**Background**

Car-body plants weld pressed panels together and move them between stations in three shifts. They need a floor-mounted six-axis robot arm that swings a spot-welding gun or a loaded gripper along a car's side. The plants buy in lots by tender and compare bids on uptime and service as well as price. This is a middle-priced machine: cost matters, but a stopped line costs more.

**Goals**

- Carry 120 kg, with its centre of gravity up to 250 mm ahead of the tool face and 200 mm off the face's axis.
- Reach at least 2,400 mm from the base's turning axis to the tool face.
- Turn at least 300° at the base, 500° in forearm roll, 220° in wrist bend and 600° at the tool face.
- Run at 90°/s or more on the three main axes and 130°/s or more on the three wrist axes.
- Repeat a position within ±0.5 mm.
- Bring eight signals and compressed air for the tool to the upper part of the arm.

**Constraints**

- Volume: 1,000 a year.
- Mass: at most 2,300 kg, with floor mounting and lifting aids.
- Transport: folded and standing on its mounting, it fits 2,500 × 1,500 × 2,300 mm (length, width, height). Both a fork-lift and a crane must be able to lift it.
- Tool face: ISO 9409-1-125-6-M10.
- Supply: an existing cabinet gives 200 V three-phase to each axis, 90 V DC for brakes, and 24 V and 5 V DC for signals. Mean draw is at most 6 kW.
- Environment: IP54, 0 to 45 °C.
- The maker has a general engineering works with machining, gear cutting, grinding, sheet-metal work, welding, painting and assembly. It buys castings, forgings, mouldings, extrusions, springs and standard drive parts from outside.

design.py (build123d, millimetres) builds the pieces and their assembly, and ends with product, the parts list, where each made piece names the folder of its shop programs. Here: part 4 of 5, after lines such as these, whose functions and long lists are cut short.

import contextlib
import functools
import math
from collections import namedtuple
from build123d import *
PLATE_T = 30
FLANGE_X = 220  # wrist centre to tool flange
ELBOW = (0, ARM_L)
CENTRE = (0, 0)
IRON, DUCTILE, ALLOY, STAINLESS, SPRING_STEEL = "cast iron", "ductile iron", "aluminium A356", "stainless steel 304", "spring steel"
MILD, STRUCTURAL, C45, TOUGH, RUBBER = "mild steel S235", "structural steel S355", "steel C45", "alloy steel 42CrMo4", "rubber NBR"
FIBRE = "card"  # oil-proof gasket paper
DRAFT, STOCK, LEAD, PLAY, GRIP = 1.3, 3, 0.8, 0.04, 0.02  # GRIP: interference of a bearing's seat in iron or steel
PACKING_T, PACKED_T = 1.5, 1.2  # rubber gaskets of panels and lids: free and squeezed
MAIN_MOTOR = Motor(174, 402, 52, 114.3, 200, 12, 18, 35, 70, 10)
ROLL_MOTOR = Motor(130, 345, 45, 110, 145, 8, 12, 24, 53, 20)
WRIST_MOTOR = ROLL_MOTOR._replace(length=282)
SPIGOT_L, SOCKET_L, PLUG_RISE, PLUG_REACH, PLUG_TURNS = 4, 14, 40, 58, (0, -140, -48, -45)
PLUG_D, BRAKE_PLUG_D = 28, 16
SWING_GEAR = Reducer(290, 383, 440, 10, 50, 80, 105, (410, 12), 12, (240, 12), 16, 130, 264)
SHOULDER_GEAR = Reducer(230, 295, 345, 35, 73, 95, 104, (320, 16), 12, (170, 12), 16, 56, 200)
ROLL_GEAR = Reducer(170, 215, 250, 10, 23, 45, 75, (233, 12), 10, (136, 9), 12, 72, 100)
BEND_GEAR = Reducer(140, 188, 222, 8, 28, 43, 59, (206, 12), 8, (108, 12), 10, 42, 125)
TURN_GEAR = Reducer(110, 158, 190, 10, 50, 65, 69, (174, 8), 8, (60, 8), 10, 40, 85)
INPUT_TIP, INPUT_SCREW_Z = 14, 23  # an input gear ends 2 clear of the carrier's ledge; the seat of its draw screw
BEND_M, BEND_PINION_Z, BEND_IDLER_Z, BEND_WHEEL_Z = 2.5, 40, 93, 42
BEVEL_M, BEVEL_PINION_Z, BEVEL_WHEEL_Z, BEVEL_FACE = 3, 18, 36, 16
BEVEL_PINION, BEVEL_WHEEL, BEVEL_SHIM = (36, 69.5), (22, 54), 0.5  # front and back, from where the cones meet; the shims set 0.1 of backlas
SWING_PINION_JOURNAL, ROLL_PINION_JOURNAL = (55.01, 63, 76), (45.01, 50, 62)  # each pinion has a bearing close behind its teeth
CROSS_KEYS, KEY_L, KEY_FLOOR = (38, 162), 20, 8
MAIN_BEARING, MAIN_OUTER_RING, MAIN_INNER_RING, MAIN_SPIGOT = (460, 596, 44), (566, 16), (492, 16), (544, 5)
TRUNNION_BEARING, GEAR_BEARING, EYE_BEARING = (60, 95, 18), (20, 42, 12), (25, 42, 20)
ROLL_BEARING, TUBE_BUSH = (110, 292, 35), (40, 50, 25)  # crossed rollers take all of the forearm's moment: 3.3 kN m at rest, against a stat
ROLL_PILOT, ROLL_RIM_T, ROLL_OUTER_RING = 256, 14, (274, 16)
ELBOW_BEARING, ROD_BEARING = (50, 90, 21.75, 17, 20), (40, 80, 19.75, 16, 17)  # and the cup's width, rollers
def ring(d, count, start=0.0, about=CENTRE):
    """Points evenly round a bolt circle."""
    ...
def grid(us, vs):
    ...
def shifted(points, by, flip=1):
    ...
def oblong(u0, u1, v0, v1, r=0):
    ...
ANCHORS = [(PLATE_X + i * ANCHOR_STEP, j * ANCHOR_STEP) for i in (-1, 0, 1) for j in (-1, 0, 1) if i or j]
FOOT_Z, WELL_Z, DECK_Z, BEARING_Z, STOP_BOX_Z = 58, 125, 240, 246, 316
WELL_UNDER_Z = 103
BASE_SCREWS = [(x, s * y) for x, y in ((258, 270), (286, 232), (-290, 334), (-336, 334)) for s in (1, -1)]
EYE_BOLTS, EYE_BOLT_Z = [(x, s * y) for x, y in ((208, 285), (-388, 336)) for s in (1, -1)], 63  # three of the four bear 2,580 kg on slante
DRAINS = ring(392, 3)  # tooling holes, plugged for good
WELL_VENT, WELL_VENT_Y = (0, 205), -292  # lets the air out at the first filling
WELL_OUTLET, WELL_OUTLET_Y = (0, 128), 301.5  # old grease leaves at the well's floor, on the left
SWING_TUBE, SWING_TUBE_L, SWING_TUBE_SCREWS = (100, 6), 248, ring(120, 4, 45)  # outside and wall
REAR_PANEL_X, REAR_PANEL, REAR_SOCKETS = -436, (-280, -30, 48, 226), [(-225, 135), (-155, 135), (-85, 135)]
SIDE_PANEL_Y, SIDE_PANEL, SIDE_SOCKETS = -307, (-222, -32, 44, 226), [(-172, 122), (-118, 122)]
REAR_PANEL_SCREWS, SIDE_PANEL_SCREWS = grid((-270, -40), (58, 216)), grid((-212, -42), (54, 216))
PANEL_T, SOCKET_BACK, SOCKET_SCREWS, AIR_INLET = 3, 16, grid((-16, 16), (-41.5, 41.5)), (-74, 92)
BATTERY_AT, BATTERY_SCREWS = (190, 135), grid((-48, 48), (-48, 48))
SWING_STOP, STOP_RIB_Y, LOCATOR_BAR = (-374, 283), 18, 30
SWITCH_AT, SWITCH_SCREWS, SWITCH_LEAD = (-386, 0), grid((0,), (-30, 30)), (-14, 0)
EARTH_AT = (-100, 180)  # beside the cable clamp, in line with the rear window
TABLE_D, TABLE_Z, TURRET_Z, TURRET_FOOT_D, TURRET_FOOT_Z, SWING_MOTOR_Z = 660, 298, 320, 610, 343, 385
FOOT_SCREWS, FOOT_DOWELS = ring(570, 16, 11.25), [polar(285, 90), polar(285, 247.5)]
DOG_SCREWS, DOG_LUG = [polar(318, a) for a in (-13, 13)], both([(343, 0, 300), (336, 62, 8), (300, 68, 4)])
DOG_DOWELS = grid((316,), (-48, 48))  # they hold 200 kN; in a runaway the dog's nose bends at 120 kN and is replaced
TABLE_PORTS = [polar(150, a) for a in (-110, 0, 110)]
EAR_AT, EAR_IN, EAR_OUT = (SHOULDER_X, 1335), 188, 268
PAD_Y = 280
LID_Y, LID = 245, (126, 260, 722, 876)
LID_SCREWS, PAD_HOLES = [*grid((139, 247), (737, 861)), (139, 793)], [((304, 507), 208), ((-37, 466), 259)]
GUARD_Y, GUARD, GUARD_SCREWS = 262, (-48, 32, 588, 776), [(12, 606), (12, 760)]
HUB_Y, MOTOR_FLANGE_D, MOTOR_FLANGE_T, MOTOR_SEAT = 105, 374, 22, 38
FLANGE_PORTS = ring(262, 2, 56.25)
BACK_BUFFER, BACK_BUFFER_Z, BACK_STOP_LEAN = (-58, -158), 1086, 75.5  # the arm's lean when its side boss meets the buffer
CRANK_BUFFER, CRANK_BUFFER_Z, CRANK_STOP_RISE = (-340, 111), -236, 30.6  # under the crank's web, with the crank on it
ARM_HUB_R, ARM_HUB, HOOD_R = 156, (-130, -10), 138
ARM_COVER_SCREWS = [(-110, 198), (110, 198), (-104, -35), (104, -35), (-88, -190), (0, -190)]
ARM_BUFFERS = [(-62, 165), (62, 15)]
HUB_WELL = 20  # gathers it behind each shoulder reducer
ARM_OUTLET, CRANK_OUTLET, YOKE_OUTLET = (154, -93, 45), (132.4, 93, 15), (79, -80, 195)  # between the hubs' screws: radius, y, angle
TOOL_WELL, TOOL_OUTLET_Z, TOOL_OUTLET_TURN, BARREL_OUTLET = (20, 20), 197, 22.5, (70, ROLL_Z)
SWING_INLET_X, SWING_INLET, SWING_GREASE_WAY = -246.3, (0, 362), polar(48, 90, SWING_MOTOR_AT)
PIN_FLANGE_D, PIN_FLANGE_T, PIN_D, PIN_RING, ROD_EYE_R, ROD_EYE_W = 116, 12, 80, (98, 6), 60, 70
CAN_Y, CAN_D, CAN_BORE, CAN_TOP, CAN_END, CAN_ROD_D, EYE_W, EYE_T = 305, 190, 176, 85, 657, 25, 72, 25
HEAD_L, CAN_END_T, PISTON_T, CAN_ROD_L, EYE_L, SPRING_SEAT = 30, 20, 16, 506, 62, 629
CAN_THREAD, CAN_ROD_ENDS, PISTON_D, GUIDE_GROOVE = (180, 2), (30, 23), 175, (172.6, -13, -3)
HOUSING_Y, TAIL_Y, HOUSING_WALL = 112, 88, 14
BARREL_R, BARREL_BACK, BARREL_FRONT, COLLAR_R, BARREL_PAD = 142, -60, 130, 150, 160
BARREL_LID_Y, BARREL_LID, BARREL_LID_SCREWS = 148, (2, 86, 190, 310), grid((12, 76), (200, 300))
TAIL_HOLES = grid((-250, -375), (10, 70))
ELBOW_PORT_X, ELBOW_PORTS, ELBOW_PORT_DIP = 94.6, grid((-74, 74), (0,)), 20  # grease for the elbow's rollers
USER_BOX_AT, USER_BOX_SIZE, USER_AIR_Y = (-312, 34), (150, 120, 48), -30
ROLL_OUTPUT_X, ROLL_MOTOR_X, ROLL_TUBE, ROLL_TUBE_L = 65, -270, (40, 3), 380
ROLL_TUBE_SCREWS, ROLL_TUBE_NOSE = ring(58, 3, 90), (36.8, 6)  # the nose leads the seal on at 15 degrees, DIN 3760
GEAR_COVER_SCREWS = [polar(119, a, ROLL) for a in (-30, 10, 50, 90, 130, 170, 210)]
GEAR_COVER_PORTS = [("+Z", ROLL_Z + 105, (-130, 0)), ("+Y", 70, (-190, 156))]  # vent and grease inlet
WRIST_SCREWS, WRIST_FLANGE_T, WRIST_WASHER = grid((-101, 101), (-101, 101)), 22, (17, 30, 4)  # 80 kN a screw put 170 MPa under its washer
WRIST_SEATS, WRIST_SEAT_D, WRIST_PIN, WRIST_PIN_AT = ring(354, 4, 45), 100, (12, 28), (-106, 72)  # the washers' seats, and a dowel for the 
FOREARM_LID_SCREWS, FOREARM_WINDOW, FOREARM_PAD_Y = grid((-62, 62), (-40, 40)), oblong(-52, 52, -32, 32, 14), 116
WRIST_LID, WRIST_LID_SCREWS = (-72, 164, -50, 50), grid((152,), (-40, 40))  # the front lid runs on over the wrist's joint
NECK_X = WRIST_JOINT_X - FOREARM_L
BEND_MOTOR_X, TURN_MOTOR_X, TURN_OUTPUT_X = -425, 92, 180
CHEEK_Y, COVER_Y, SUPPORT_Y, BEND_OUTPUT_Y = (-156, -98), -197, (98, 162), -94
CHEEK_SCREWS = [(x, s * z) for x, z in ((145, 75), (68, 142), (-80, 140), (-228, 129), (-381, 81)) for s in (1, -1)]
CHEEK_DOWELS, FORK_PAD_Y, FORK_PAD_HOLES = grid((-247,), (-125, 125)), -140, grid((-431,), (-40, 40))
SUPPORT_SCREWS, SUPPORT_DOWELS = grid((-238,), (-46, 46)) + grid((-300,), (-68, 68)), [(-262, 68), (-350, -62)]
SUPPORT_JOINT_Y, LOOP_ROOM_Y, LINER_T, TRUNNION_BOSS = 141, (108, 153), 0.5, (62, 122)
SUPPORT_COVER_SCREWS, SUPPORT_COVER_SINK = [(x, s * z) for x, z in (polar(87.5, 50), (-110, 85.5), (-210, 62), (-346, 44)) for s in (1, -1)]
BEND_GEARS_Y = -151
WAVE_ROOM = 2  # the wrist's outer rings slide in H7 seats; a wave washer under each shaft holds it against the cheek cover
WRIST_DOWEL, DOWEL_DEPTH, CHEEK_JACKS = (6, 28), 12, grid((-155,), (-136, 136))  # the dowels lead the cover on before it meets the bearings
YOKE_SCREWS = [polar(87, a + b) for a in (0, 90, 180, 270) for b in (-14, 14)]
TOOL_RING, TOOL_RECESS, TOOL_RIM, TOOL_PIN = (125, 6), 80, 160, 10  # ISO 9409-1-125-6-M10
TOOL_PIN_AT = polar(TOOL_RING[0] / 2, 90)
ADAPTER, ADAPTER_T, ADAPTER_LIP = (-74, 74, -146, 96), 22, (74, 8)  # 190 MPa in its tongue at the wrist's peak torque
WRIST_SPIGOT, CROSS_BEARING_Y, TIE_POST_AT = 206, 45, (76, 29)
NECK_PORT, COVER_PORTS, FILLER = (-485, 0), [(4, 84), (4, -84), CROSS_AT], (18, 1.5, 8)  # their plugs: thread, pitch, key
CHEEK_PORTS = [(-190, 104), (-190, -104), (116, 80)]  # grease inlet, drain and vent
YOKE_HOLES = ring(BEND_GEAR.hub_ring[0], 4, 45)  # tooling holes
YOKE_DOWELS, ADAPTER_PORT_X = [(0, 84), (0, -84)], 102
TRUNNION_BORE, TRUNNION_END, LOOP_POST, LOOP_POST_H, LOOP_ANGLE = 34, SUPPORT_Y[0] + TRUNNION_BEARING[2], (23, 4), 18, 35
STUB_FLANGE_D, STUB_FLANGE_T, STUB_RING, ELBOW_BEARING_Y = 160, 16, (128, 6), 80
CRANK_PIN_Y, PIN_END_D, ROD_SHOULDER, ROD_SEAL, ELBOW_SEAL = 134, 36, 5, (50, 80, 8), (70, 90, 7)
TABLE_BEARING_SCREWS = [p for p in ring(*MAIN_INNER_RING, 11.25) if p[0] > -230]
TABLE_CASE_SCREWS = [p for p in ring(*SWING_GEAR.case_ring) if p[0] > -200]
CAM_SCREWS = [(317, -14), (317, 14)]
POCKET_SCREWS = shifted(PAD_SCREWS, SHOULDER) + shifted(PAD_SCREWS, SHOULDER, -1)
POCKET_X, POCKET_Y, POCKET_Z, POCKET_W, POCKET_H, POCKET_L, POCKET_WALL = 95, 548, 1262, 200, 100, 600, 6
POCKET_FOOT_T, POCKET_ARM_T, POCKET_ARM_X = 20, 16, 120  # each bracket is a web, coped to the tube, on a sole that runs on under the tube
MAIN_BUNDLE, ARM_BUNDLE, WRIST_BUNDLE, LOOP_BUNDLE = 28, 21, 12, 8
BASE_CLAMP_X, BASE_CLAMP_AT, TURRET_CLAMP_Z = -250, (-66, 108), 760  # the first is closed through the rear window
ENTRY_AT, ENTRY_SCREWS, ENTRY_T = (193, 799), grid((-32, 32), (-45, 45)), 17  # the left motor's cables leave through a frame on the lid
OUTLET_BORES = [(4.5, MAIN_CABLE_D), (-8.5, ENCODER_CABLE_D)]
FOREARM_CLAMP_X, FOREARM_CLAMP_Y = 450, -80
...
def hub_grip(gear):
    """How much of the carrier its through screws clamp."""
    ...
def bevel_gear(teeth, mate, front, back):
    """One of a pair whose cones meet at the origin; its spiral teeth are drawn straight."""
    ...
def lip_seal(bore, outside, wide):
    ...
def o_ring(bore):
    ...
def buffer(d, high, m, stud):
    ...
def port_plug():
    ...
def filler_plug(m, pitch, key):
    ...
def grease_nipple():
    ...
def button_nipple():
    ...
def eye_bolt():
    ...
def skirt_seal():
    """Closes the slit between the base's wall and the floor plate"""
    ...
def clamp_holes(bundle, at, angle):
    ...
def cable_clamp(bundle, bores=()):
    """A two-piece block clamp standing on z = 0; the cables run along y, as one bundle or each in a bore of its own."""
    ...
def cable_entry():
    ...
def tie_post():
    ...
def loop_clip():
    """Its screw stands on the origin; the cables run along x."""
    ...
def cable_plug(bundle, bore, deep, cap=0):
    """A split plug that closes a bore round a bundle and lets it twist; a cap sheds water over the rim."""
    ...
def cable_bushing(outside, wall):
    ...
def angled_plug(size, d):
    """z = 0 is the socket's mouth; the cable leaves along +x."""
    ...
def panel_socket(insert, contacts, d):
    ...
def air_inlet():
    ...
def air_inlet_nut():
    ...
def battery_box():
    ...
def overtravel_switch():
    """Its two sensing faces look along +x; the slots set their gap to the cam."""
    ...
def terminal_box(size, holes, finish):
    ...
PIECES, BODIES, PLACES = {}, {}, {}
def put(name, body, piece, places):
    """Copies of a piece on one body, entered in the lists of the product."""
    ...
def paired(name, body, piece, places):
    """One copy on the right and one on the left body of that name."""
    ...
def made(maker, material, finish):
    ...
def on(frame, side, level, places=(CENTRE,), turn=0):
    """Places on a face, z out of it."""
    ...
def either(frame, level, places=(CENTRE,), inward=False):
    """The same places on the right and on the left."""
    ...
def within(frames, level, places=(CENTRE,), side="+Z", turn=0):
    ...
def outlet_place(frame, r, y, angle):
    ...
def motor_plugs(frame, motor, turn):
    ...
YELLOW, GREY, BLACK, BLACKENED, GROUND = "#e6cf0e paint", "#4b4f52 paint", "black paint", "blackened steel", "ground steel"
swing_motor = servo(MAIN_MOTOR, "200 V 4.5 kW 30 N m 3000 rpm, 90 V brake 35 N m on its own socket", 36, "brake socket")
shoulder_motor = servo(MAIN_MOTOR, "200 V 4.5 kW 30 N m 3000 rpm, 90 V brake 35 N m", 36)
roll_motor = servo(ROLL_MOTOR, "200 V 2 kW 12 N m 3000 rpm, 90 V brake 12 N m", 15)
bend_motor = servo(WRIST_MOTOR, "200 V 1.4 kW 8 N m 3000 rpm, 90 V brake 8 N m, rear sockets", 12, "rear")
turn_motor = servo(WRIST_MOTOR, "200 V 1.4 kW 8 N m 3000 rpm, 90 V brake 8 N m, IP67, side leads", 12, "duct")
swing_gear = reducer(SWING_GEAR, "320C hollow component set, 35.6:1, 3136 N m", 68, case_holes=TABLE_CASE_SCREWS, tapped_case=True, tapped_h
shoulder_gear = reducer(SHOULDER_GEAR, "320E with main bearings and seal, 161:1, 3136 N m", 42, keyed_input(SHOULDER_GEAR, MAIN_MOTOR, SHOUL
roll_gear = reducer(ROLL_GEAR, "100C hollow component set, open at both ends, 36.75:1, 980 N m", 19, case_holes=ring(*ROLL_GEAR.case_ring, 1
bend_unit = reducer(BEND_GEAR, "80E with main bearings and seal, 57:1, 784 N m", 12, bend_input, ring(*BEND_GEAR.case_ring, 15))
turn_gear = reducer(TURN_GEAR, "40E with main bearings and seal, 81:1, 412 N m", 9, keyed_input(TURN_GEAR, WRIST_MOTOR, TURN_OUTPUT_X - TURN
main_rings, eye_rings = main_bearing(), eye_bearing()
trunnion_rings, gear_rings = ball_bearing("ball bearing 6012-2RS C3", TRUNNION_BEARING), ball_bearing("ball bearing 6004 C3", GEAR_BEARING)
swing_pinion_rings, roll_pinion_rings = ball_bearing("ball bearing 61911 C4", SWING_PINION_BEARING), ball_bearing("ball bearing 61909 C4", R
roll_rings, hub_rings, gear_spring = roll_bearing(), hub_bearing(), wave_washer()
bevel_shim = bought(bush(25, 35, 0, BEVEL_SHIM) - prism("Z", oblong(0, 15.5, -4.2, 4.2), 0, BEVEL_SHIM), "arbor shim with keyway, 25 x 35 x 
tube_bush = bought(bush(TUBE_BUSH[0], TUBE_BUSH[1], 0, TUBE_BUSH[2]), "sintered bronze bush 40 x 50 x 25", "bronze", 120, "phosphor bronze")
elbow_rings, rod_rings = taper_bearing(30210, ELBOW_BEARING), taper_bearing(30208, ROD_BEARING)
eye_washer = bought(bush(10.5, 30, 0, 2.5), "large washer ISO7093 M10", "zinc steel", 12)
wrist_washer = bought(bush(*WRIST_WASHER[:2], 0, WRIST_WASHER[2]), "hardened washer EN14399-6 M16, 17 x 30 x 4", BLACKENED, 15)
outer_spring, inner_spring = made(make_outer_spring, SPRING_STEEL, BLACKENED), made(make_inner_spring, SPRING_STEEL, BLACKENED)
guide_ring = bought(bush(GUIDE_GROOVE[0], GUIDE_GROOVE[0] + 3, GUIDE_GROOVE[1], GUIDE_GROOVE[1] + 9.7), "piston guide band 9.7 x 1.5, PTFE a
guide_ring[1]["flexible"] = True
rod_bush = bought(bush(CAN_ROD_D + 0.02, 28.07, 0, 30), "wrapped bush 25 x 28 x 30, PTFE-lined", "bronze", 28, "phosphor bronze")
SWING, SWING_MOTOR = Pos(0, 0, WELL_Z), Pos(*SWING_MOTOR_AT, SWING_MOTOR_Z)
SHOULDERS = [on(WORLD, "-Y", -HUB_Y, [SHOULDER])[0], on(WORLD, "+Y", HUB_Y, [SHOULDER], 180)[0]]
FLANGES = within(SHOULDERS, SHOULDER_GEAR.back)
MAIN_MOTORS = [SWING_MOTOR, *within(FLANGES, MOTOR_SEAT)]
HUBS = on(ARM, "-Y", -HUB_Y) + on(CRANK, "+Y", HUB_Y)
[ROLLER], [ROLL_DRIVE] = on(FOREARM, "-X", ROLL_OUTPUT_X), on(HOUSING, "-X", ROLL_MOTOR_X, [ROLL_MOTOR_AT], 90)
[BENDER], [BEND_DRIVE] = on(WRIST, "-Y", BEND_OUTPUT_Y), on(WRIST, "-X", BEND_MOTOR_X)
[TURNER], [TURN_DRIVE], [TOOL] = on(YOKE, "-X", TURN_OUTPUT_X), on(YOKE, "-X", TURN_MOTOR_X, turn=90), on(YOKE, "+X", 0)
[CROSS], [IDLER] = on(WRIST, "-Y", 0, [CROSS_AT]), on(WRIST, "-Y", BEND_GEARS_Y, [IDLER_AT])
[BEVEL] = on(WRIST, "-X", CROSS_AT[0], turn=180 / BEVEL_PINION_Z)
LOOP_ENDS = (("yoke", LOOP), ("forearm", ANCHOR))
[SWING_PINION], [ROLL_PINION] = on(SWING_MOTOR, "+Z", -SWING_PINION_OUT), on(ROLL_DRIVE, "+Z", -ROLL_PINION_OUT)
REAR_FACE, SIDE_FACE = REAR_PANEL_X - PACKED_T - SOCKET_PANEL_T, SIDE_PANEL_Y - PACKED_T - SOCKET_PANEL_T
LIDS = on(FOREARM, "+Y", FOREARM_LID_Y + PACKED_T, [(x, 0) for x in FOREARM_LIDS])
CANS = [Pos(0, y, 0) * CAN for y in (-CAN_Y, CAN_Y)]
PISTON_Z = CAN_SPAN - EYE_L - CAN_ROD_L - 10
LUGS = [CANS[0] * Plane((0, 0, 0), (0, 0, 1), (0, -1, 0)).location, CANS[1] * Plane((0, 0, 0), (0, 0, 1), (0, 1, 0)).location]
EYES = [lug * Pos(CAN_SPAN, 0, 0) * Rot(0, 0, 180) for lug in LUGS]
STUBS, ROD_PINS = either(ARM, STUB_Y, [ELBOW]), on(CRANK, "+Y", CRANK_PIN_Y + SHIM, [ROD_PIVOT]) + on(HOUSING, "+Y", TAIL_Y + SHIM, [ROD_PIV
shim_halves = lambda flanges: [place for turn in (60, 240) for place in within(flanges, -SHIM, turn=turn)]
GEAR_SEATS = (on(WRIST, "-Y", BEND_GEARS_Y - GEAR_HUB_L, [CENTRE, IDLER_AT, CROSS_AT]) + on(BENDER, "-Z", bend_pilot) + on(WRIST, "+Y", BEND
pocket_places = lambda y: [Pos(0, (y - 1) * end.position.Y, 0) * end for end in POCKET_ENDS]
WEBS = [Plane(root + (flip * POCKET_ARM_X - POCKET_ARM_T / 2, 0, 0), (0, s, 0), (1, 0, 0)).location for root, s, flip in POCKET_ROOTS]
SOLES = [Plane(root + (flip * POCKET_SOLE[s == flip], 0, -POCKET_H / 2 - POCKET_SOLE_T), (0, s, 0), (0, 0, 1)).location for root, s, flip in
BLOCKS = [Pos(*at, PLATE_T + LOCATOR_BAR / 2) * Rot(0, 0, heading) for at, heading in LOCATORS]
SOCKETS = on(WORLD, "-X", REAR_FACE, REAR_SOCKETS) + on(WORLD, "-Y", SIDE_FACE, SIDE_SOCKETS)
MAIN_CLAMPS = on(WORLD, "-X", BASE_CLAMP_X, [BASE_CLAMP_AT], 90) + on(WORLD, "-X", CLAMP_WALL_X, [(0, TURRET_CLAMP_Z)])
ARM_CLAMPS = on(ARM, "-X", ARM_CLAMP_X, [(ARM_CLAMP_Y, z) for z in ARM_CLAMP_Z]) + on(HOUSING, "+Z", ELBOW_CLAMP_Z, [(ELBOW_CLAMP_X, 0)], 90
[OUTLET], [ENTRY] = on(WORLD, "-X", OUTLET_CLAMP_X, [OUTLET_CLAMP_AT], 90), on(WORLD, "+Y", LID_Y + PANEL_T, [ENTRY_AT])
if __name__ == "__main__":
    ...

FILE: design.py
    WRIST_CLAMPS = on(FOREARM, "+Y", FOREARM_CLAMP_Y, [(FOREARM_CLAMP_X, 0)], 90)
    clamp_screws = lambda clamps, bundle: within(clamps, bundle + 12, clamp_holes(bundle, CENTRE, 0))
    [USER_BOX] = on(HOUSING, "-Y", -HOUSING_Y, [USER_BOX_AT])
    USER_BOX_HOLES = shifted(TAIL_HOLES, (-USER_BOX_AT[0], -USER_BOX_AT[1]))

    assembly = Compound(children=[
        *put("Floor plate", "base", made(make_floor_plate, MILD, "#3c3e3c paint"), [WORLD]),  # Floor plate
        *put("Anchor stud", "base", (rod("Z", CENTRE, 20, -105, 0), {"bought": "ROD M20x105", "finish": BLACKENED}), on(WORLD, "+Z", 105, ANCHORS)),  # Anchor stud
        *put("Anchor washer", "base", bought(bush(21, 60, 0, 8), "heavy washer M20, 60 x 8", BLACKENED, 155), on(WORLD, "+Z", PLATE_T, ANCHORS)),  # Anchor washer
        *put("Anchor nut", "base", nut(20), on(WORLD, "+Z", PLATE_T + 8, ANCHORS)),  # Anchor nut
        *put("Locating block", "base", made(make_locating_block, MILD, "#3c3e3c paint"), BLOCKS),  # Locating block
        *put("Jack screw", "base", (hexagon(18, 0, 7.5) + rod("Z", CENTRE, 12, -50, 0), {"bought": "ISO4017 M12x50"}), within(BLOCKS, -25, side="-X")),  # Jack screw
        *put("Jack nut", "base", nut(12, "ISO4035"), within(BLOCKS, -LOCATOR_BAR / 2, side="-X")),  # Jack nut
        *put("Base", "base", made(make_base, IRON, GREY), [WORLD]),  # Base
        *put("Skirt seal", "base", skirt_seal(), on(WORLD, "+Z", PLATE_T + STOCK - 4.5)),  # Skirt seal
        *put("Base screw", "base", cap_screw(20, 55), on(WORLD, "+Z", FOOT_Z, BASE_SCREWS)),  # Base screw
        *put("Eye bolt", "base", eye_bolt(), on(WORLD, "+Z", EYE_BOLT_Z, EYE_BOLTS)),  # Eye bolt
        *put("Drain plug", "base", port_plug(), on(WORLD, "-Z", WELL_UNDER_Z + 2, DRAINS)),  # Drain plug
        *put("Well plug", "base", port_plug(), on(WORLD, "-Y", WELL_VENT_Y, [WELL_VENT])),  # Well plug
        *put("Outlet plug", "base", port_plug(), on(WORLD, "+Y", WELL_OUTLET_Y, [WELL_OUTLET])),  # Outlet plug
        *put("Swing buffer", "base", buffer(30, 15, 8, 10), either(WORLD, STOP_RIB_Y, [SWING_STOP])),  # Swing buffer
        *put("Overtravel switch", "base", overtravel_switch(), on(WORLD, "+Z", STOP_BOX_Z, [SWITCH_AT])),  # Overtravel switch
        *put("Switch screw", "base", cap_screw(6, 45), on(WORLD, "+Z", STOP_BOX_Z + 30, shifted(SWITCH_SCREWS, SWITCH_AT))),  # Switch screw
        *put("Earth washer", "base", bought(bush(6.4, 11, 0, 1.4), "serrated lock washer DIN6798 A6.4", "zinc steel", 1), on(WORLD, "-X", BASE_CLAMP_X, [EARTH_AT])),  # Earth washer

        *put("Earth screw", "base", cap_screw(6, 10), on(WORLD, "-X", BASE_CLAMP_X - 1.4, [EARTH_AT])),  # Earth screw
        *put("Rear gasket", "base", made(make_rear_gasket, RUBBER, "black rubber"), on(WORLD, "+X", REAR_PANEL_X - PACKING_T)),  # Rear gasket
        *put("Side gasket", "base", made(make_side_gasket, RUBBER, "black rubber"), on(WORLD, "-Y", SIDE_PANEL_Y)),  # Side gasket
        *put("Rear panel", "base", made(make_rear_panel, MILD, GREY), on(WORLD, "+X", REAR_FACE)),  # Rear panel
        *put("Side panel", "base", made(make_side_panel, MILD, GREY), on(WORLD, "-Y", SIDE_PANEL_Y - PACKED_T)),  # Side panel
        *put("Panel screw", "base", cap_screw(6, 12), on(WORLD, "-X", REAR_FACE, REAR_PANEL_SCREWS) + on(WORLD, "-Y", SIDE_FACE, SIDE_PANEL_SCREWS)),  # Panel screw
        *put("Power socket", "base", panel_socket("three modules of four 40 A crimp contacts, 830 V", grid((-7, 7), range(-25, 26, 10)), 5), SOCKETS[:1]),  # Power socket
        *put("Wrist socket", "base", panel_socket("three modules of eight 16 A crimp contacts, 400 V", grid((-10.5, -3.5, 3.5, 10.5), range(-25, 26, 10)), 3), SOCKETS[1:2]),  # Wrist socket
        *put("Encoder socket", "base", panel_socket("insert of 42 crimp contacts, 10 A, 250 V", grid([5 * k - 12.5 for k in range(6)], range(-21, 22, 7)), 2), SOCKETS[2:3]),  # Encoder socket
        *put("Panel socket", "base", panel_socket("insert of 10 crimp contacts, 16 A, 500 V", grid((-7, 7), range(-20, 21, 10)), 3), SOCKETS[3:]),  # Panel socket
        *put("Socket screw", "base", cap_screw(4, 8), within(SOCKETS, 4, SOCKET_SCREWS)),  # Socket screw
        *put("Air inlet", "base", air_inlet(), on(WORLD, "-Y", SIDE_FACE, [AIR_INLET])),  # Air inlet
        *put("Air inlet nut", "base", air_inlet_nut(), on(WORLD, "+Y", SIDE_PANEL_Y - PACKED_T, [AIR_INLET])),  # Air inlet nut
        *put("Battery box", "base", battery_box(), on(WORLD, "-X", REAR_PANEL_X, [BATTERY_AT])),  # Battery box
        *put("Battery box screw", "base", cap_screw(6, 12), on(WORLD, "-X", REAR_PANEL_X - PANEL_T, shifted(BATTERY_SCREWS, BATTERY_AT))),  # Battery box screw
        *put("Swing tube", "base", made(make_swing_tube, C45, BLACKENED), [Pos(0, 0, WELL_UNDER_Z)]),  # Swing tube
        *put("Swing tube O-ring", "base", o_ring(SWING_TUBE[0]), on(WORLD, "-Z", WELL_UNDER_Z + 1.15)),  # Swing tube O-ring
        *put("Swing tube bushing", "base", cable_bushing(*SWING_TUBE), on(WORLD, "-Z", WELL_UNDER_Z - 8)),  # Swing tube bushing
        *put("Swing tube grommet", "base", cable_plug(MAIN_BUNDLE, SWING_TUBE[0] - 2 * SWING_TUBE[1], 10, SWING_TUBE[0] - 1), on(WORLD, "+Z", WELL_UNDER_Z + SWING_TUBE_L)),  # Swing tube grommet
        *put("Swing tube screw", "base", cap_screw(6, 16), on(WORLD, "-Z", WELL_UNDER_Z - 8, SWING_TUBE_SCREWS)),  # Swing tube screw
        *put("Swing reducer case", "turret", swing_gear[0], [SWING]),  # Swing reducer case
        *put("Swing reducer carrier", "base", swing_gear[1], [SWING * Rot(0, 0, 15)]),  # Swing reducer carrier
        *put("Swing reducer input", "swing input", swing_gear[2], [SWING]),  # Swing reducer input
        *put("Swing output O-ring", "base", o_ring(SWING_GEAR.o_ring), on(SWING, "+Z", 1.15)),  # Swing output O-ring
        *put("Swing carrier screw", "base", cap_screw(16, 50), on(WORLD, "-Z", WELL_UNDER_Z, ring(*SWING_GEAR.hub_ring, 15))),  # Swing carrier screw
        *put("Swing wheel", "swing input", made(make_swing_wheel, TOUGH, GROUND), on(SWING, "+Z", 118)),  # Swing wheel
        *put("Swing wheel screw, thread lock", "swing input", cap_screw(8, 40), on(SWING, "+Z", 146, ring(142, 6))),  # Swing wheel screw, thread lock
        *put("Main bearing inner ring", "turret", main_rings[0], [Pos(0, 0, BEARING_Z)]),  # Main bearing inner ring
        *put("Main bearing outer ring", "base", main_rings[1], [Pos(0, 0, BEARING_Z)]),  # Main bearing outer ring
        *put("Main bearing screw", "base", cap_screw(12, 50), on(WORLD, "+Z", BEARING_Z + 30, ring(*MAIN_OUTER_RING))),  # Main bearing screw
        *put("Table", "turret", made(make_table, DUCTILE, YELLOW), [WORLD]),  # Table
        *put("Table screw", "turret", cap_screw(12, 35), on(WORLD, "+Z", TURRET_Z - 15, TABLE_BEARING_SCREWS)),  # Table screw
        *put("Swing case screw", "turret", cap_screw(12, 120), on(WORLD, "+Z", TURRET_Z - 15, TABLE_CASE_SCREWS)),  # Swing case screw
        *put("Table plug", "turret", port_plug(), on(WORLD, "+Z", TURRET_Z - 2, TABLE_PORTS)),  # Table plug
        *put("Swing nipple", "turret", grease_nipple(), on(WORLD, "-X", SWING_INLET_X, [SWING_INLET])),  # Swing nipple
        *put("Swing seal", "turret", lip_seal(SWING_TUBE[0], 120, 12), on(WORLD, "-Z", 345)),  # Swing seal
        *put("Swing dog", "turret", made(make_swing_dog, C45, YELLOW), [WORLD]),  # Swing dog
        *put("Dog screw", "turret", cap_screw(12, 40), on(WORLD, "+Z", TURRET_Z, DOG_SCREWS)),  # Dog screw
        *put("Dog dowel", "turret", dowel(16, 50, "hardened dowel pin ISO8734 m6", GRIP), on(WORLD, "+Z", TURRET_Z - 50, DOG_DOWELS)),  # Dog dowel
        *put("Switch cam", "turret", made(make_switch_cam, MILD, BLACKENED), [Pos(0, 0, TURRET_Z)]),  # Switch cam
        *put("Cam screw", "turret", cap_screw(6, 16), on(WORLD, "+Z", TURRET_Z + 6, CAM_SCREWS)),  # Cam screw
        *put("Foot dowel", "turret", dowel(10, 24), on(WORLD, "+Z", TURRET_Z - 13, FOOT_DOWELS)),  # Foot dowel
        *put("Turret", "turret", made(make_turret, DUCTILE, YELLOW), [WORLD]),  # Turret
        *put("Foot screw", "turret", cap_screw(12, 40), on(WORLD, "+Z", TURRET_FOOT_Z, FOOT_SCREWS)),  # Foot screw
        *put("Turret lid", "turret", made(make_turret_lid, MILD, YELLOW), on(WORLD, "-Y", -LID_Y)),  # Turret lid
        *put("Entry lid", "turret", made(make_entry_lid, MILD, YELLOW), on(WORLD, "-Y", LID_Y + PANEL_T)),  # Entry lid
        *put("Cable entry", "turret", cable_entry(), [ENTRY]),  # Cable entry
        *put("Entry screw", "turret", cap_screw(4, 22), on(ENTRY, "+Z", ENTRY_T, ENTRY_SCREWS)),  # Entry screw
        *put("Turret lid screw", "turret", cap_screw(8, 12), either(WORLD, LID_Y + PANEL_T, LID_SCREWS)),  # Turret lid screw
        *put("Cable guard", "turret", made(make_cable_guard, MILD, YELLOW), on(WORLD, "-Y", -GUARD_Y)),  # Cable guard
        *put("Guard screw", "turret", cap_screw(8, 12), on(WORLD, "-Y", -GUARD_Y - PANEL_T, GUARD_SCREWS)),  # Guard screw
        *put("Arm buffer", "turret", buffer(50, 22, 10, 14), [SHELF]),  # Arm buffer
        *put("Back buffer", "turret", buffer(40, 12, 10, 14), on(WORLD, "+Z", BACK_BUFFER_Z, [BACK_BUFFER])),  # Back buffer
        *put("Crank buffer", "turret", buffer(50, 22, 10, 14), on(CRANK_STOP, "+Z", CRANK_BUFFER_Z, [CRANK_BUFFER])),  # Crank buffer
        *put("Swing motor case", "turret", swing_motor[0], [SWING_MOTOR]),  # Swing motor case
        *put("Swing motor encoder cap", "turret", swing_motor[1], [SWING_MOTOR]),  # Swing motor encoder cap
        *put("Swing motor rotor", "swing rotor", swing_motor[2], [SWING_MOTOR]),  # Swing motor rotor
        *put("Shoulder motor case", "turret", shoulder_motor[0], MAIN_MOTORS[1:]),  # Shoulder motor case
        *put("Shoulder motor encoder cap", "turret", shoulder_motor[1], MAIN_MOTORS[1:]),  # Shoulder motor encoder cap
        *put("Shoulder motor rotor", "shoulder rotor", shoulder_motor[2], MAIN_MOTORS[1:2]),  # Shoulder motor rotor
        *put("Shoulder motor rotor", "crank rotor", shoulder_motor[2], MAIN_MOTORS[2:]),  # Shoulder motor rotor
        *put("Main motor screw", "turret", cap_screw(12, 35), within(MAIN_MOTORS, MAIN_MOTOR.flange, ring(MAIN_MOTOR.circle, 4, 45))),  # Main motor screw
        *put("Main motor O-ring", "turret", o_ring(motor_ring(MAIN_MOTOR)), within(MAIN_MOTORS, -1.15)),  # Main motor O-ring
        *put("Motor plug", "turret", angled_plug("M23", PLUG_D), [p for motor, turn in zip(MAIN_MOTORS, PLUG_TURNS) for p in motor_plugs(motor, MAIN_MOTOR, turn)[:2]]),  # Motor plug
        *put("Brake plug", "turret", angled_plug("M12", BRAKE_PLUG_D), motor_plugs(SWING_MOTOR, MAIN_MOTOR, 130)[2:]),  # Brake plug
        *put("Swing pinion", "swing rotor", made(make_swing_pinion, TOUGH, GROUND), [SWING_PINION]),  # Swing pinion
        *put("Swing pinion screw, thread lock", "swing rotor", cap_screw(8, 90), on(SWING_PINION, "-Z", 0)),  # Swing pinion screw, thread lock
        *put("Swing pinion bearing inner ring", "swing rotor", swing_pinion_rings[0], on(SWING_PINION, "+Z", SWING_PINION_JOURNAL[1])),  # Swing pinion bearing inner ring
        *put("Swing pinion bearing outer ring", "turret", swing_pinion_rings[1], on(SWING_PINION, "+Z", SWING_PINION_JOURNAL[1])),  # Swing pinion bearing outer ring
        *put("Shoulder reducer case", "turret", shoulder_gear[0], SHOULDERS),  # Shoulder reducer case
        *put("Shoulder reducer carrier", "lower arm", shoulder_gear[1], HUBS[:1]),  # Shoulder reducer carrier
        *put("Shoulder reducer carrier", "crank", shoulder_gear[1], HUBS[1:]),  # Shoulder reducer carrier
        *put("Shoulder reducer input", "shoulder rotor", shoulder_gear[2], SHOULDERS[:1]),  # Shoulder reducer input
        *put("Shoulder reducer input", "crank rotor", shoulder_gear[2], SHOULDERS[1:]),  # Shoulder reducer input
        *put("Shoulder input screw, thread lock", "shoulder rotor", cap_screw(8, 60), on(SHOULDERS[0], "-Z", INPUT_SCREW_Z)),  # Shoulder input screw, thread lock
        *put("Shoulder input screw, thread lock", "crank rotor", cap_screw(8, 60), on(SHOULDERS[1], "-Z", INPUT_SCREW_Z)),  # Shoulder input screw, thread lock
        *put("Hub screw", "lower arm", cap_screw(16, 110), within(HUBS[:1], hub_grip(SHOULDER_GEAR), ring(*SHOULDER_GEAR.hub_ring))),  # Hub screw
        *put("Hub screw", "crank", cap_screw(16, 110), within(HUBS[1:], hub_grip(SHOULDER_GEAR), ring(*SHOULDER_GEAR.hub_ring))),  # Hub screw
        *put("Motor flange", "turret", made(make_motor_flange, IRON, YELLOW), FLANGES),  # Motor flange
        *put("Motor flange screw", "turret", cap_screw(12, 65), within(FLANGES, MOTOR_FLANGE_T, ring(*SHOULDER_GEAR.case_ring, 11.25))),  # Motor flange screw
        *put("Grease nipple", "turret", grease_nipple(), within(FLANGES, 31, FLANGE_PORTS[1:])),  # Grease nipple
        *put("Vent plug", "turret", port_plug(), within(FLANGES, 31, FLANGE_PORTS[:1])),  # Vent plug
        *put("Pocket tube", "turret", made(make_pocket_tube, STRUCTURAL, BLACK), [Pos(POCKET_X, y, POCKET_Z) for y in (-POCKET_Y, POCKET_Y)]),  # Pocket tube
        *put("Pocket arm", "turret", made(make_pocket_arm, STRUCTURAL, BLACK), WEBS),  # Pocket arm
        *put("Pocket sole", "turret", made(make_pocket_sole, STRUCTURAL, BLACK), SOLES),  # Pocket sole
        *put("Pocket foot", "turret", made(make_pocket_foot, STRUCTURAL, BLACK), within(pocket_places(PAD_Y + POCKET_FOOT_T / 2), -POCKET_FOOT_T / 2)),  # Pocket foot
        *put("Pocket screw", "turret", cap_screw(16, 45), either(WORLD, PAD_Y + POCKET_FOOT_T, POCKET_SCREWS)),  # Pocket screw
        *put("Lower arm", "lower arm", made(make_lower_arm, DUCTILE, YELLOW), [ARM]),  # Lower arm
        *put("Arm cover", "lower arm", made(make_arm_cover, MILD, YELLOW), on(ARM * ARM_BACK, "+X", -PANEL_T)),  # Arm cover
        *put("Arm cover screw", "lower arm", cap_screw(6, 12), on(ARM * ARM_BACK, "-X", -PANEL_T, ARM_COVER_SCREWS)),  # Arm cover screw
        *put("Arm buffer", "lower arm", buffer(50, 22, 10, 14), on(ARM * ARM_BACK, "-X", -PANEL_T, ARM_BUFFERS)),  # Arm buffer
        *put("Hub O-ring", "lower arm", o_ring(SHOULDER_GEAR.o_ring), within(HUBS[:1], 1.15)),  # Hub O-ring
        *put("Hub O-ring", "crank", o_ring(SHOULDER_GEAR.o_ring), within(HUBS[1:], 1.15)),  # Hub O-ring
        *put("Hub plug", "lower arm", port_plug(), within(HUBS[:1], -HUB_WELL)),  # Hub plug
        *put("Hub plug", "crank", port_plug(), within(HUBS[1:], -HUB_WELL)),  # Hub plug
        *put("Hub outlet plug", "lower arm", port_plug(), outlet_place(ARM, *ARM_OUTLET)),  # Hub outlet plug
        *put("Hub outlet plug", "crank", port_plug(), outlet_place(CRANK, *CRANK_OUTLET)),  # Hub outlet plug
        *put("Hub bearing inner ring", "crank", hub_rings[0], on(CRANK, "-Y", ARM_HUB[1])),  # Hub bearing inner ring
        *put("Hub bearing outer ring", "lower arm", hub_rings[1], on(ARM, "-Y", ARM_HUB[1])),  # Hub bearing outer ring
        *put("Crank", "crank", made(make_crank, DUCTILE, YELLOW), [CRANK]),  # Crank
        *put("Link rod", "link rod", made(make_link_rod, DUCTILE, YELLOW), [LINK]),  # Link rod
        *put("Rod bearing inner ring", "crank", rod_rings[0], either(LINK, ROD_SHOULDER)),  # Rod bearing inner ring
        *put("Rod bearing inner ring", "elbow housing", rod_rings[0], either(LINK, ROD_SHOULDER, [ELBOW])),  # Rod bearing inner ring
        *put("Rod bearing outer ring", "link rod", rod_rings[1], either(LINK, ROD_SHOULDER) + either(LINK, ROD_SHOULDER, [ELBOW])),  # Rod bearing outer ring
        *put("Rod seal", "link rod", lip_seal(*ROD_SEAL), either(LINK, ROD_EYE_W / 2 - ROD_SEAL[2], [CENTRE, ELBOW])),  # Rod seal
        *put("Rod spacer", "crank", made(make_rod_spacer, C45, GROUND), either(LINK, ROD_SHOULDER + ROD_BEARING[2])),  # Rod spacer
        *put("Rod spacer", "elbow housing", made(make_rod_spacer, C45, GROUND), either(LINK, ROD_SHOULDER + ROD_BEARING[2], [ELBOW])),  # Rod spacer
        *put("Pin shim", "crank", made(make_pin_shim, STAINLESS, "stainless steel"), shim_halves(ROD_PINS[:1])),  # Pin shim
        *put("Pin shim", "elbow housing", made(make_pin_shim, STAINLESS, "stainless steel"), shim_halves(ROD_PINS[1:])),  # Pin shim
        *put("Crank pin", "crank", made(make_crank_pin, TOUGH, BLACKENED), ROD_PINS[:1]),  # Crank pin
        *put("Tail pin", "elbow housing", made(make_tail_pin, TOUGH, BLACKENED), ROD_PINS[1:]),  # Tail pin
        *put("Pin nipple", "crank", button_nipple(), within(ROD_PINS[:1], PIN_FLANGE_T)),  # Pin nipple
        *put("Pin nipple", "elbow housing", button_nipple(), within(ROD_PINS[1:], PIN_FLANGE_T)),  # Pin nipple
        *put("Rod pin screw, thread lock", "crank", cap_screw(8, 20), within(ROD_PINS[:1], PIN_FLANGE_T - 7, ring(*PIN_RING))),  # Rod pin screw, thread lock
        *put("Rod pin screw, thread lock", "elbow housing", cap_screw(8, 20), within(ROD_PINS[1:], PIN_FLANGE_T - 7, ring(*PIN_RING))),  # Rod pin screw, thread lock
        *put("Stub shim", "lower arm", made(make_stub_shim, STAINLESS, "stainless steel"), shim_halves(STUBS)),  # Stub shim
        *put("Elbow stub", "lower arm", made(make_elbow_stub, TOUGH, BLACKENED), STUBS),  # Elbow stub
        *put("Stub screw, thread lock", "lower arm", cap_screw(10, 25), within(STUBS, STUB_FLANGE_T - 10, ring(*STUB_RING))),  # Stub screw, thread lock
        *put("Elbow bearing inner ring", "lower arm", elbow_rings[0], either(HOUSING, ELBOW_BEARING_Y)),  # Elbow bearing inner ring
        *put("Elbow bearing outer ring", "elbow housing", elbow_rings[1], either(HOUSING, ELBOW_BEARING_Y)),  # Elbow bearing outer ring
        *put("Elbow seal", "elbow housing", lip_seal(*ELBOW_SEAL), either(HOUSING, HOUSING_Y - 1 - ELBOW_SEAL[2])),  # Elbow seal
        *put("Ear pin", "turret", made(make_ear_pin, TOUGH, BLACKENED), either(WORLD, EAR_OUT, [EAR_AT])),  # Ear pin
        *put("Ear pin screw", "turret", cap_screw(12, 50), either(WORLD, EAR_IN, [EAR_AT], inward=True)),  # Ear pin screw
        *paired("Can tube", "can", made(make_can_tube, MILD, YELLOW), CANS),  # Can tube
        *paired("Can head", "can", made(make_can_head, MILD, YELLOW), CANS),  # Can head
        *paired("Can end", "can", made(make_can_end, MILD, YELLOW), CANS),  # Can end
        *paired("Can lug", "can", made(make_can_lug, MILD, YELLOW), LUGS),  # Can lug
        *paired("Rod bush", "can", rod_bush, within(CANS, CAN_END - 34)),  # Rod bush
        *paired("Outer spring", "can", outer_spring, within(CANS, PISTON_Z)),  # Outer spring
        *paired("Inner spring", "can", inner_spring, within(CANS, PISTON_Z)),  # Inner spring
        *paired("Can rod", "can rod", made(make_can_rod, C45, "chrome"), within(CANS, PISTON_Z + 10)),  # Can rod
        *paired("Piston", "can rod", made(make_piston, C45, BLACKENED), within(CANS, PISTON_Z)),  # Piston
        *paired("Guide ring", "can rod", guide_ring, within(CANS, PISTON_Z)),  # Guide ring
        *paired("Piston nut, thread lock", "can rod", nut(16), within(CANS, PISTON_Z - PISTON_T, side="-Z")),  # Piston nut, thread lock
        *paired("Rod eye", "can rod", made(make_rod_eye, C45, YELLOW), EYES),  # Rod eye
        *put("Eye bearing inner ring", "lower arm", eye_rings[0], LUGS),  # Eye bearing inner ring
        *put("Eye bearing inner ring", "turret", eye_rings[0], EYES),  # Eye bearing inner ring
        *paired("Eye bearing outer ring", "can", eye_rings[1], LUGS),  # Eye bearing outer ring
        *paired("Eye bearing outer ring", "can rod", eye_rings[1], EYES),  # Eye bearing outer ring
        *put("Eye washer", "lower arm", eye_washer, within(LUGS, 10)),  # Eye washer
        *put("Eye washer", "turret", eye_washer, within(EYES, 10)),  # Eye washer
        *put("Eye screw, thread lock", "lower arm", cap_screw(10, 20), within(LUGS, 12.5)),  # Eye screw, thread lock
        *put("Eye screw, thread lock", "turret", cap_screw(10, 20), within(EYES, 12.5)),  # Eye screw, thread lock
        *put("Elbow housing", "elbow housing", made(make_elbow_housing, ALLOY, YELLOW), [HOUSING]),  # Elbow housing
        *put("Elbow nipple", "elbow housing", grease_nipple(), on(HOUSING * Rot(0, ELBOW_PORT_DIP, 0), "+X", ELBOW_PORT_X, ELBOW_PORTS)),  # Elbow nipple
        *put("Barrel plug", "elbow housing", port_plug(), on(HOUSING, "+Y", BARREL_R - 0.5, [BARREL_OUTLET])),  # Barrel plug
        *put("Barrel gasket", "elbow housing", made(make_barrel_gasket, RUBBER, "black rubber"), on(HOUSING, "-Y", -BARREL_LID_Y)),  # Barrel gasket
        *put("Barrel lid", "elbow housing", made(make_barrel_lid, MILD, YELLOW), on(HOUSING, "-Y", -BARREL_LID_Y - PACKED_T)),  # Barrel lid
        *put("Barrel lid screw", "elbow housing", cap_screw(6, 16), on(HOUSING, "-Y", -BARREL_LID_Y - PACKED_T - PANEL_T, BARREL_LID_SCREWS)),  # Barrel lid screw
        *put("User box", "elbow housing", terminal_box(USER_BOX_SIZE, USER_BOX_HOLES, YELLOW), [USER_BOX]),  # User box
        *put("User box screw", "elbow housing", cap_screw(8, 20), on(USER_BOX, "+Z", 6, USER_BOX_HOLES)),  # User box screw
        *put("Roll reducer case", "elbow housing", roll_gear[0], [ROLLER]),  # Roll reducer case
        *put("Roll reducer carrier", "forearm", roll_gear[1], [ROLLER]),  # Roll reducer carrier
        *put("Roll reducer input", "roll input", roll_gear[2], [ROLLER]),  # Roll reducer input
        *put("Roll case screw", "elbow housing", cap_screw(10, 40), on(ROLLER, "-Z", ROLL_GEAR.seat, ring(*ROLL_GEAR.case_ring, 15))),  # Roll case screw
        *put("Roll carrier screw", "forearm", cap_screw(12, 150), on(ROLLER, "+Z", hub_grip(ROLL_GEAR), ring(*ROLL_GEAR.hub_ring))),  # Roll carrier screw
        *put("Roll wheel", "roll input", made(make_roll_wheel, TOUGH, GROUND), on(ROLLER, "+Z", 93)),  # Roll wheel
        *put("Roll wheel screw, thread lock", "roll input", cap_screw(8, 120), on(ROLLER, "+Z", 200, ring(72, 6))),  # Roll wheel screw, thread lock
        *put("Gear cover", "elbow housing", made(make_gear_cover, ALLOY, YELLOW), [HOUSING]),  # Gear cover
        *put("Gear cover screw", "elbow housing", cap_screw(8, 45), on(HOUSING, "-X", -90, GEAR_COVER_SCREWS)),  # Gear cover screw
        *put("Roll tube", "elbow housing", made(make_roll_tube, STAINLESS, "stainless steel"), on(FOREARM, "+X", ROLL_MOTOR_X - PANEL_T)),  # Roll tube
        *put("Roll tube flange", "elbow housing", made(make_roll_tube_flange, STAINLESS, "stainless steel"), on(FOREARM, "+X", ROLL_MOTOR_X - PANEL_T)),  # Roll tube flange
        *put("Roll tube screw", "elbow housing", cap_screw(5, 12), on(FOREARM, "-X", ROLL_MOTOR_X - PANEL_T, ROLL_TUBE_SCREWS)),  # Roll tube screw
        *put("Roll tube bushing", "elbow housing", cable_bushing(*ROLL_TUBE), on(FOREARM, "-X", ROLL_MOTOR_X - PANEL_T) + on(FOREARM, "+X", ROLL_MOTOR_X - PANEL_T + ROLL_TUBE_L)),  # Roll tube bushing
        *put("Roll tube O-ring", "elbow housing", o_ring(ROLL_TUBE[0]), on(FOREARM, "-X", ROLL_MOTOR_X + 1.15)),  # Roll tube O-ring
        *put("Gear cover plug", "elbow housing", port_plug(), within([on(HOUSING, side, level, [at])[0] for side, level, at in GEAR_COVER_PORTS], -0.5)),  # Gear cover plug
        *put("Roll bearing inner ring", "forearm", roll_rings[0], on(FOREARM, "-X", BARREL_FRONT)),  # Roll bearing inner ring
        *put("Roll bearing outer ring", "elbow housing", roll_rings[1], on(FOREARM, "-X", BARREL_FRONT)),  # Roll bearing outer ring
        *put("Roll bearing screw", "elbow housing", cap_screw(8, 22), on(FOREARM, "+X", BARREL_FRONT - 8, ring(*ROLL_OUTER_RING))),  # Roll bearing screw
        *put("Roll hub", "forearm", made(make_roll_hub, C45, BLACKENED), on(FOREARM, "+X", 0)),  # Roll hub
        *put("Roll output O-ring", "forearm", o_ring(ROLL_GEAR.o_ring), on(ROLLER, "-Z", 1.15)),  # Roll output O-ring
        *put("Tube bush", "forearm", tube_bush, on(FOREARM, "-X", ROLL_OUTPUT_X + 8 + TUBE_BUSH[2])),  # Tube bush
        *put("Roll seal", "forearm", lip_seal(40, 62, 7), on(FOREARM, "-X", ROLL_OUTPUT_X + 7)),  # Roll seal
        *put("Roll motor case", "elbow housing", roll_motor[0], [ROLL_DRIVE]),  # Roll motor case
        *put("Roll motor encoder cap", "elbow housing", roll_motor[1], [ROLL_DRIVE]),  # Roll motor encoder cap

        *put("Roll motor rotor", "roll rotor", roll_motor[2], [ROLL_DRIVE]),  # Roll motor rotor
        *put("Motor plug", "elbow housing", angled_plug("M23", PLUG_D), motor_plugs(ROLL_DRIVE, ROLL_MOTOR, PLUG_TURNS[3])[:2]),  # Motor plug
        *put("Roll pinion", "roll rotor", made(make_roll_pinion, TOUGH, GROUND), [ROLL_PINION]),  # Roll pinion
        *put("Roll pinion screw, thread lock", "roll rotor", cap_screw(8, 130), on(ROLL_PINION, "-Z", 0)),  # Roll pinion screw, thread lock
        *put("Roll pinion bearing inner ring", "roll rotor", roll_pinion_rings[0], on(ROLL_PINION, "+Z", ROLL_PINION_JOURNAL[1])),  # Roll pinion bearing inner ring
        *put("Roll pinion bearing outer ring", "elbow housing", roll_pinion_rings[1], on(ROLL_PINION, "+Z", ROLL_PINION_JOURNAL[1])),  # Roll pinion bearing outer ring
        *put("Forearm", "forearm", made(make_forearm, ALLOY, YELLOW), [FOREARM]),  # Forearm
        *put("Lid gasket", "forearm", made(make_lid_gasket, RUBBER, "black rubber"), within(LIDS, -PACKED_T)),  # Lid gasket
        *put("Forearm lid", "forearm", made(make_forearm_lid, MILD, YELLOW), LIDS[:1]),  # Forearm lid
        *put("Wrist lid", "forearm", made(make_wrist_lid, MILD, YELLOW), LIDS[1:]),  # Wrist lid
        *put("Forearm lid screw", "forearm", cap_screw(6, 16), within(LIDS, PANEL_T, FOREARM_LID_SCREWS) + within(LIDS[1:], PANEL_T, WRIST_LID_SCREWS)),  # Forearm lid screw
        *put("Wrist fork", "forearm", made(make_wrist_fork, ALLOY, YELLOW), [WRIST]),  # Wrist fork
        *put("Wrist pin", "forearm", dowel(*WRIST_PIN, "hardened dowel pin ISO8734 m6", GRIP), on(WRIST, "-X", NECK_X + WRIST_PIN[1] / 2, [WRIST_PIN_AT])),  # Wrist pin
        *put("Wrist washer", "forearm", wrist_washer, on(WRIST, "-X", NECK_X - WRIST_FLANGE_T, WRIST_SCREWS)),  # Wrist washer
        *put("Wrist screw, thread lock", "forearm", cap_screw(16, 55), on(WRIST, "-X", NECK_X - WRIST_FLANGE_T - WRIST_WASHER[2], WRIST_SCREWS)),  # Wrist screw, thread lock
        *put("Tie post", "forearm", tie_post(), on(WRIST, "-X", BEND_MOTOR_X, [TIE_POST_AT])),  # Tie post
        *put("Bend motor case", "forearm", bend_motor[0], [BEND_DRIVE]),  # Bend motor case
        *put("Bend motor encoder cap", "forearm", bend_motor[1], [BEND_DRIVE]),  # Bend motor encoder cap
        *put("Bend motor rotor", "bend rotor", bend_motor[2], [BEND_DRIVE * Rot(0, 0, 180 / BEVEL_PINION_Z)]),  # Bend motor rotor
        *put("Bevel pinion", "bend rotor", bevel_gear(BEVEL_PINION_Z, BEVEL_WHEEL_Z, *BEVEL_PINION), [BEVEL]),  # Bevel pinion
        *put("Bevel wheel", "cross shaft", bevel_gear(BEVEL_WHEEL_Z, BEVEL_PINION_Z, *BEVEL_WHEEL), [CROSS]),  # Bevel wheel
        *put("Bevel shim", "bend rotor", bevel_shim, on(BEVEL, "+Z", BEVEL_PINION[1])),  # Bevel shim
        *put("Bevel shim", "cross shaft", bevel_shim, on(CROSS, "-Z", BEVEL_WHEEL[0])),  # Bevel shim
        *put("Bevel washer", "bend rotor", bought(bush(8.4, 32, 0, 3), "shaft end washer 8.4 x 32 x 3", BLACKENED, 17), on(BEVEL, "-Z", BEVEL_PINION[0])),  # Bevel washer
        *put("Bevel screw, thread lock", "bend rotor", cap_screw(8, 20), on(BEVEL, "-Z", BEVEL_PINION[0] - 3)),  # Bevel screw, thread lock
        *put("Cross shaft", "cross shaft", made(make_cross_shaft, TOUGH, GROUND), [CROSS]),  # Cross shaft
        *put("Cross key", "cross shaft", bought(prism("Z", oblong(-3.98, 3.98, 0.05 - KEY_L / 2, KEY_L / 2 - 0.05, 3.95), 0, 7), "round-ended shaft key 8 x 7 x 20", GROUND, 8), on(CROSS, "+X", KEY_FLOOR, [(0, z) for z in CROSS_KEYS])),  # Cross key
        *put("Cross spacer", "cross shaft", made(make_cross_spacer, C45, GROUND), [CROSS]),  # Cross spacer
        *put("Bend pinion", "cross shaft", made(make_bend_pinion, TOUGH, GROUND), on(CROSS, "+Z", -BEND_GEARS_Y)),  # Bend pinion
        *put("Bend idler", "idler", made(make_bend_idler, TOUGH, GROUND), [IDLER]),  # Bend idler
        *put("Idler shaft", "idler", made(make_idler_shaft, TOUGH, GROUND), [IDLER]),  # Idler shaft
        *put("Bend wheel", "bend input", made(make_bend_wheel, TOUGH, GROUND), on(WRIST, "-Y", BEND_GEARS_Y, turn=180 / BEND_WHEEL_Z)),  # Bend wheel
        *[copy for body, place in zip(("bend input", "idler", "cross shaft") * 2, GEAR_SEATS) for copy in put("Gear bearing inner ring", body, gear_rings[0], [place])],  # Gear bearing inner ring
        *put("Gear bearing outer ring", "forearm", gear_rings[1], GEAR_SEATS[:3]),  # Gear bearing outer ring
        *put("Gear bearing outer ring", "yoke", gear_rings[1], GEAR_SEATS[3:4]),  # Gear bearing outer ring
        *put("Gear bearing outer ring", "forearm", gear_rings[1], GEAR_SEATS[4:]),  # Gear bearing outer ring
        *put("Wave washer", "yoke", gear_spring, within(GEAR_SEATS[3:4], GEAR_BEARING[2] + WAVE_ROOM, side="-Z")),  # Wave washer
        *put("Wave washer", "forearm", gear_spring, within(GEAR_SEATS[4:], GEAR_BEARING[2] + WAVE_ROOM, side="-Z")),  # Wave washer
        *put("Bend reducer case", "forearm", bend_unit[0], [BENDER]),  # Bend reducer case
        *put("Bend reducer carrier", "yoke", bend_unit[1], on(YOKE, "-Y", BEND_OUTPUT_Y)),  # Bend reducer carrier
        *put("Bend reducer input", "bend input", bend_unit[2], [BENDER * Rot(0, 0, 180 / BEND_WHEEL_Z)]),  # Bend reducer input
        *put("Bend case screw", "forearm", cap_screw(8, 30), on(BENDER, "+Z", BEND_GEAR.back, ring(*BEND_GEAR.case_ring, 15))),  # Bend case screw
        *put("Bend carrier screw", "yoke", cap_screw(10, 55), on(YOKE, "-Y", BEND_OUTPUT_Y - hub_grip(BEND_GEAR), ring(*BEND_GEAR.hub_ring))),  # Bend carrier screw
        *put("Cheek gasket", "forearm", made(make_cheek_gasket, FIBRE, "#5a5a50 plastic"), on(WRIST, "-Y", CHEEK_Y[0])),  # Cheek gasket
        *put("Cheek cover", "forearm", made(make_cheek_cover, ALLOY, YELLOW), [WRIST]),  # Cheek cover
        *put("Cheek screw", "forearm", cap_screw(6, 30), on(WRIST, "-Y", COVER_Y + 23, CHEEK_SCREWS)),  # Cheek screw
        *put("Wrist plug", "forearm", filler_plug(*FILLER), on(WRIST, "-Y", COVER_Y, COVER_PORTS) + on(WRIST, "-Y", -118, [NECK_PORT])),  # Wrist plug
        *put("Fork plug", "forearm", port_plug(), on(WRIST, "+Y", CHEEK_Y[1], CHEEK_PORTS)),  # Fork plug
        *put("Support cheek", "forearm", made(make_support_cheek, ALLOY, YELLOW), [WRIST]),  # Support cheek
        *put("Support screw", "forearm", cap_screw(10, 65), on(WRIST, "+Y", SUPPORT_JOINT_Y, SUPPORT_SCREWS)),  # Support screw
        *put("Cheek liner", "forearm", loop_liner(LOOP_ROOM_Y[0]), [WRIST]),  # Cheek liner
        *put("Support gasket", "forearm", made(make_support_gasket, FIBRE, "#5a5a50 plastic"), on(WRIST, "+Y", SUPPORT_JOINT_Y)),  # Support gasket
        *put("Support cover", "forearm", made(make_support_cover, ALLOY, YELLOW), [WRIST]),  # Support cover
        *put("Cover liner", "forearm", loop_liner(LOOP_ROOM_Y[1]), [WRIST]),  # Cover liner
        *put("Support cover screw", "forearm", cap_screw(4, 16), on(WRIST, "+Y", SUPPORT_Y[1] - SUPPORT_COVER_SINK, SUPPORT_COVER_SCREWS)),  # Support cover screw
        *put("Support plug", "forearm", filler_plug(*FILLER), on(WRIST, "+Y", SUPPORT_Y[1] + 1)),  # Support plug
        *put("Wrist dowel", "forearm", dowel(*WRIST_DOWEL), on(WRIST, "-Y", CHEEK_Y[0] + DOWEL_DEPTH, CHEEK_DOWELS) + on(WRIST, "+Y", SUPPORT_Y[0] - DOWEL_DEPTH, SUPPORT_DOWELS)),  # Wrist dowel
        *put("Yoke dowel", "yoke", dowel(6, 16), on(YOKE, "+X", TURN_MOTOR_X - 9, YOKE_DOWELS)),  # Yoke dowel
        *put("Trunnion bearing inner ring", "yoke", trunnion_rings[0], on(WRIST, "+Y", SUPPORT_Y[0])),  # Trunnion bearing inner ring
        *put("Trunnion bearing outer ring", "forearm", trunnion_rings[1], on(WRIST, "+Y", SUPPORT_Y[0])),  # Trunnion bearing outer ring
        *put("Wrist yoke", "yoke", made(make_wrist_yoke, DUCTILE, BLACK), [YOKE]),  # Wrist yoke
        *put("Yoke plug", "yoke", port_plug(), on(YOKE, "-Y", BEND_OUTPUT_Y + 1, YOKE_HOLES) + outlet_place(YOKE, *YOKE_OUTLET)),  # Yoke plug
        *put("Bend output O-ring", "yoke", o_ring(BEND_GEAR.o_ring), on(BENDER, "-Z", 1.15)),  # Bend output O-ring
        *put("Trunnion grommet", "yoke", cable_plug(LOOP_BUNDLE, TRUNNION_BORE, 12), on(YOKE, "+Y", TRUNNION_END - 6)),  # Trunnion grommet
        *[copy for body, clip in LOOP_ENDS for copy in put("Loop post", body, bought(bush(5.3, 10, 0, LOOP_POST_H), "spacer sleeve 5.3 x 10 x 18", "zinc steel", 8), on(clip, "+Z", -LOOP_POST_H))],  # Loop post
        *[copy for body, clip in LOOP_ENDS for copy in put("Loop clip", body, loop_clip(), [clip])],  # Loop clip
        *[copy for body, clip in LOOP_ENDS for copy in put("Loop screw, thread lock", body, cap_screw(5, 30), on(clip, "+Z", 2))],  # Loop screw, thread lock
        *put("Wrist adapter", "yoke", made(make_wrist_adapter, C45, BLACKENED), [TOOL]),  # Wrist adapter
        *put("Turn motor case", "yoke", turn_motor[0], [TURN_DRIVE]),  # Turn motor case
        *put("Turn motor encoder cap", "yoke", turn_motor[1], [TURN_DRIVE]),  # Turn motor encoder cap
        *put("Turn motor rotor", "turn rotor", turn_motor[2], [TURN_DRIVE]),  # Turn motor rotor
        *[copy for body, motor in (("elbow housing", ROLL_DRIVE), ("forearm", BEND_DRIVE)) for copy in put("Wrist motor screw", body, cap_screw(8, 25), on(motor, "+Z", WRIST_MOTOR.flange, ring(WRIST_MOTOR.circle, 4, 45)))],  # Wrist motor screw
        *[copy for body, motor in (("elbow housing", ROLL_DRIVE), ("forearm", BEND_DRIVE), ("yoke", TURN_DRIVE)) for copy in put("Wrist motor O-ring", body, o_ring(motor_ring(WRIST_MOTOR)), on(motor, "+Z", -1.15))],  # Wrist motor O-ring
        *put("Turn motor screw", "yoke", cap_screw(8, 22), on(TURN_DRIVE, "+Z", WRIST_MOTOR.flange, ring(WRIST_MOTOR.circle, 4, 45))),  # Turn motor screw
        *put("Adapter plug", "yoke", port_plug(), [on(TOOL, side, s * (TURN_GEAR.rim / 2 - 0.5), [(0, ADAPTER_PORT_X)])[0] for side, s in (("-X", -1), ("+X", 1))]),  # Adapter plug
        *put("Turn reducer case", "yoke", turn_gear[0], [TURNER]),  # Turn reducer case
        *put("Turn reducer carrier", "flange", turn_gear[1], [TURNER]),  # Turn reducer carrier
        *put("Turn reducer input", "turn rotor", turn_gear[2], [TURNER * Rot(0, 0, 90)]),  # Turn reducer input
        *put("Turn input screw, thread lock", "turn rotor", cap_screw(8, 30), on(TURNER, "-Z", INPUT_SCREW_Z)),  # Turn input screw, thread lock
        *put("Turn case screw", "yoke", cap_screw(8, 50), on(TURNER, "-Z", TURN_GEAR.seat, YOKE_SCREWS)),  # Turn case screw
        *put("Turn output O-ring", "flange", o_ring(TURN_GEAR.o_ring), on(TURNER, "-Z", 1.15)),  # Turn output O-ring
        *put("Tool flange", "flange", made(make_tool_flange, C45, BLACKENED), [TOOL]),  # Tool flange
        *put("Tool flange screw", "flange", cap_screw(10, 40), on(TOOL, "+Z", FLANGE_X - 19, ring(*TURN_GEAR.hub_ring))),  # Tool flange screw
        *put("Flange plug", "flange", port_plug(), on(TOOL * Rot(0, 0, TOOL_OUTLET_TURN), "+X", TOOL_RIM / 2 - 0.5, [(0, TOOL_OUTLET_Z)])),  # Flange plug
        *put("Tool dowel", "flange", dowel(TOOL_PIN, 24), on(TOOL, "+Z", FLANGE_X - 12, [TOOL_PIN_AT])),  # Tool dowel
        *put("Gun adapter", "flange", made(make_gun_adapter, C45, BLACK), on(TOOL, "+Z", FLANGE_X)),  # Gun adapter
        *put("Centring ring", "flange", made(make_centring_ring, C45, BLACKENED), on(TOOL, "+Z", FLANGE_X)),  # Centring ring
        *put("Adapter screw", "flange", cap_screw(10, 30), on(TOOL, "+Z", FLANGE_X + ADAPTER_T - 11, ring(*TOOL_RING))),  # Adapter screw
        *[copy for body, clamp in zip(("base", "turret"), MAIN_CLAMPS) for copy in put("Main cable clamp", body, cable_clamp(MAIN_BUNDLE), [clamp])],  # Main cable clamp
        *[copy for body, clamp in zip(("base", "turret"), MAIN_CLAMPS) for copy in put("Main clamp screw", body, cap_screw(6, 50), clamp_screws([clamp], MAIN_BUNDLE))],  # Main clamp screw
        *[copy for body, clamp in zip(("lower arm", "lower arm", "elbow housing"), ARM_CLAMPS) for copy in put("Arm cable clamp", body, cable_clamp(ARM_BUNDLE), [clamp])],  # Arm cable clamp
        *put("Twin cable clamp", "turret", cable_clamp(ARM_BUNDLE, OUTLET_BORES), [OUTLET]),  # Twin cable clamp
        *[copy for body, clamp in zip(("lower arm", "lower arm", "elbow housing", "turret"), [*ARM_CLAMPS, OUTLET]) for copy in put("Arm clamp screw", body, cap_screw(6, 45), clamp_screws([clamp], ARM_BUNDLE))],  # Arm clamp screw
        *put("Wrist cable clamp", "forearm", cable_clamp(WRIST_BUNDLE), WRIST_CLAMPS),  # Wrist cable clamp
        *put("Wrist clamp screw", "forearm", cap_screw(6, 35), clamp_screws(WRIST_CLAMPS, WRIST_BUNDLE)),  # Wrist clamp screw
    ])

    # Threads between made pieces
    PIECES["Can tube"]["threads"] = [thread(False, CAN_THREAD[0], CENTRE, CAN_TOP + 8, CAN_TOP + HEAD_L + 3, CAN_THREAD[1])]
    PIECES["Can head"]["threads"] = [thread(True, CAN_THREAD[0], CENTRE, CAN_TOP + 13, CAN_TOP + HEAD_L, CAN_THREAD[1])]
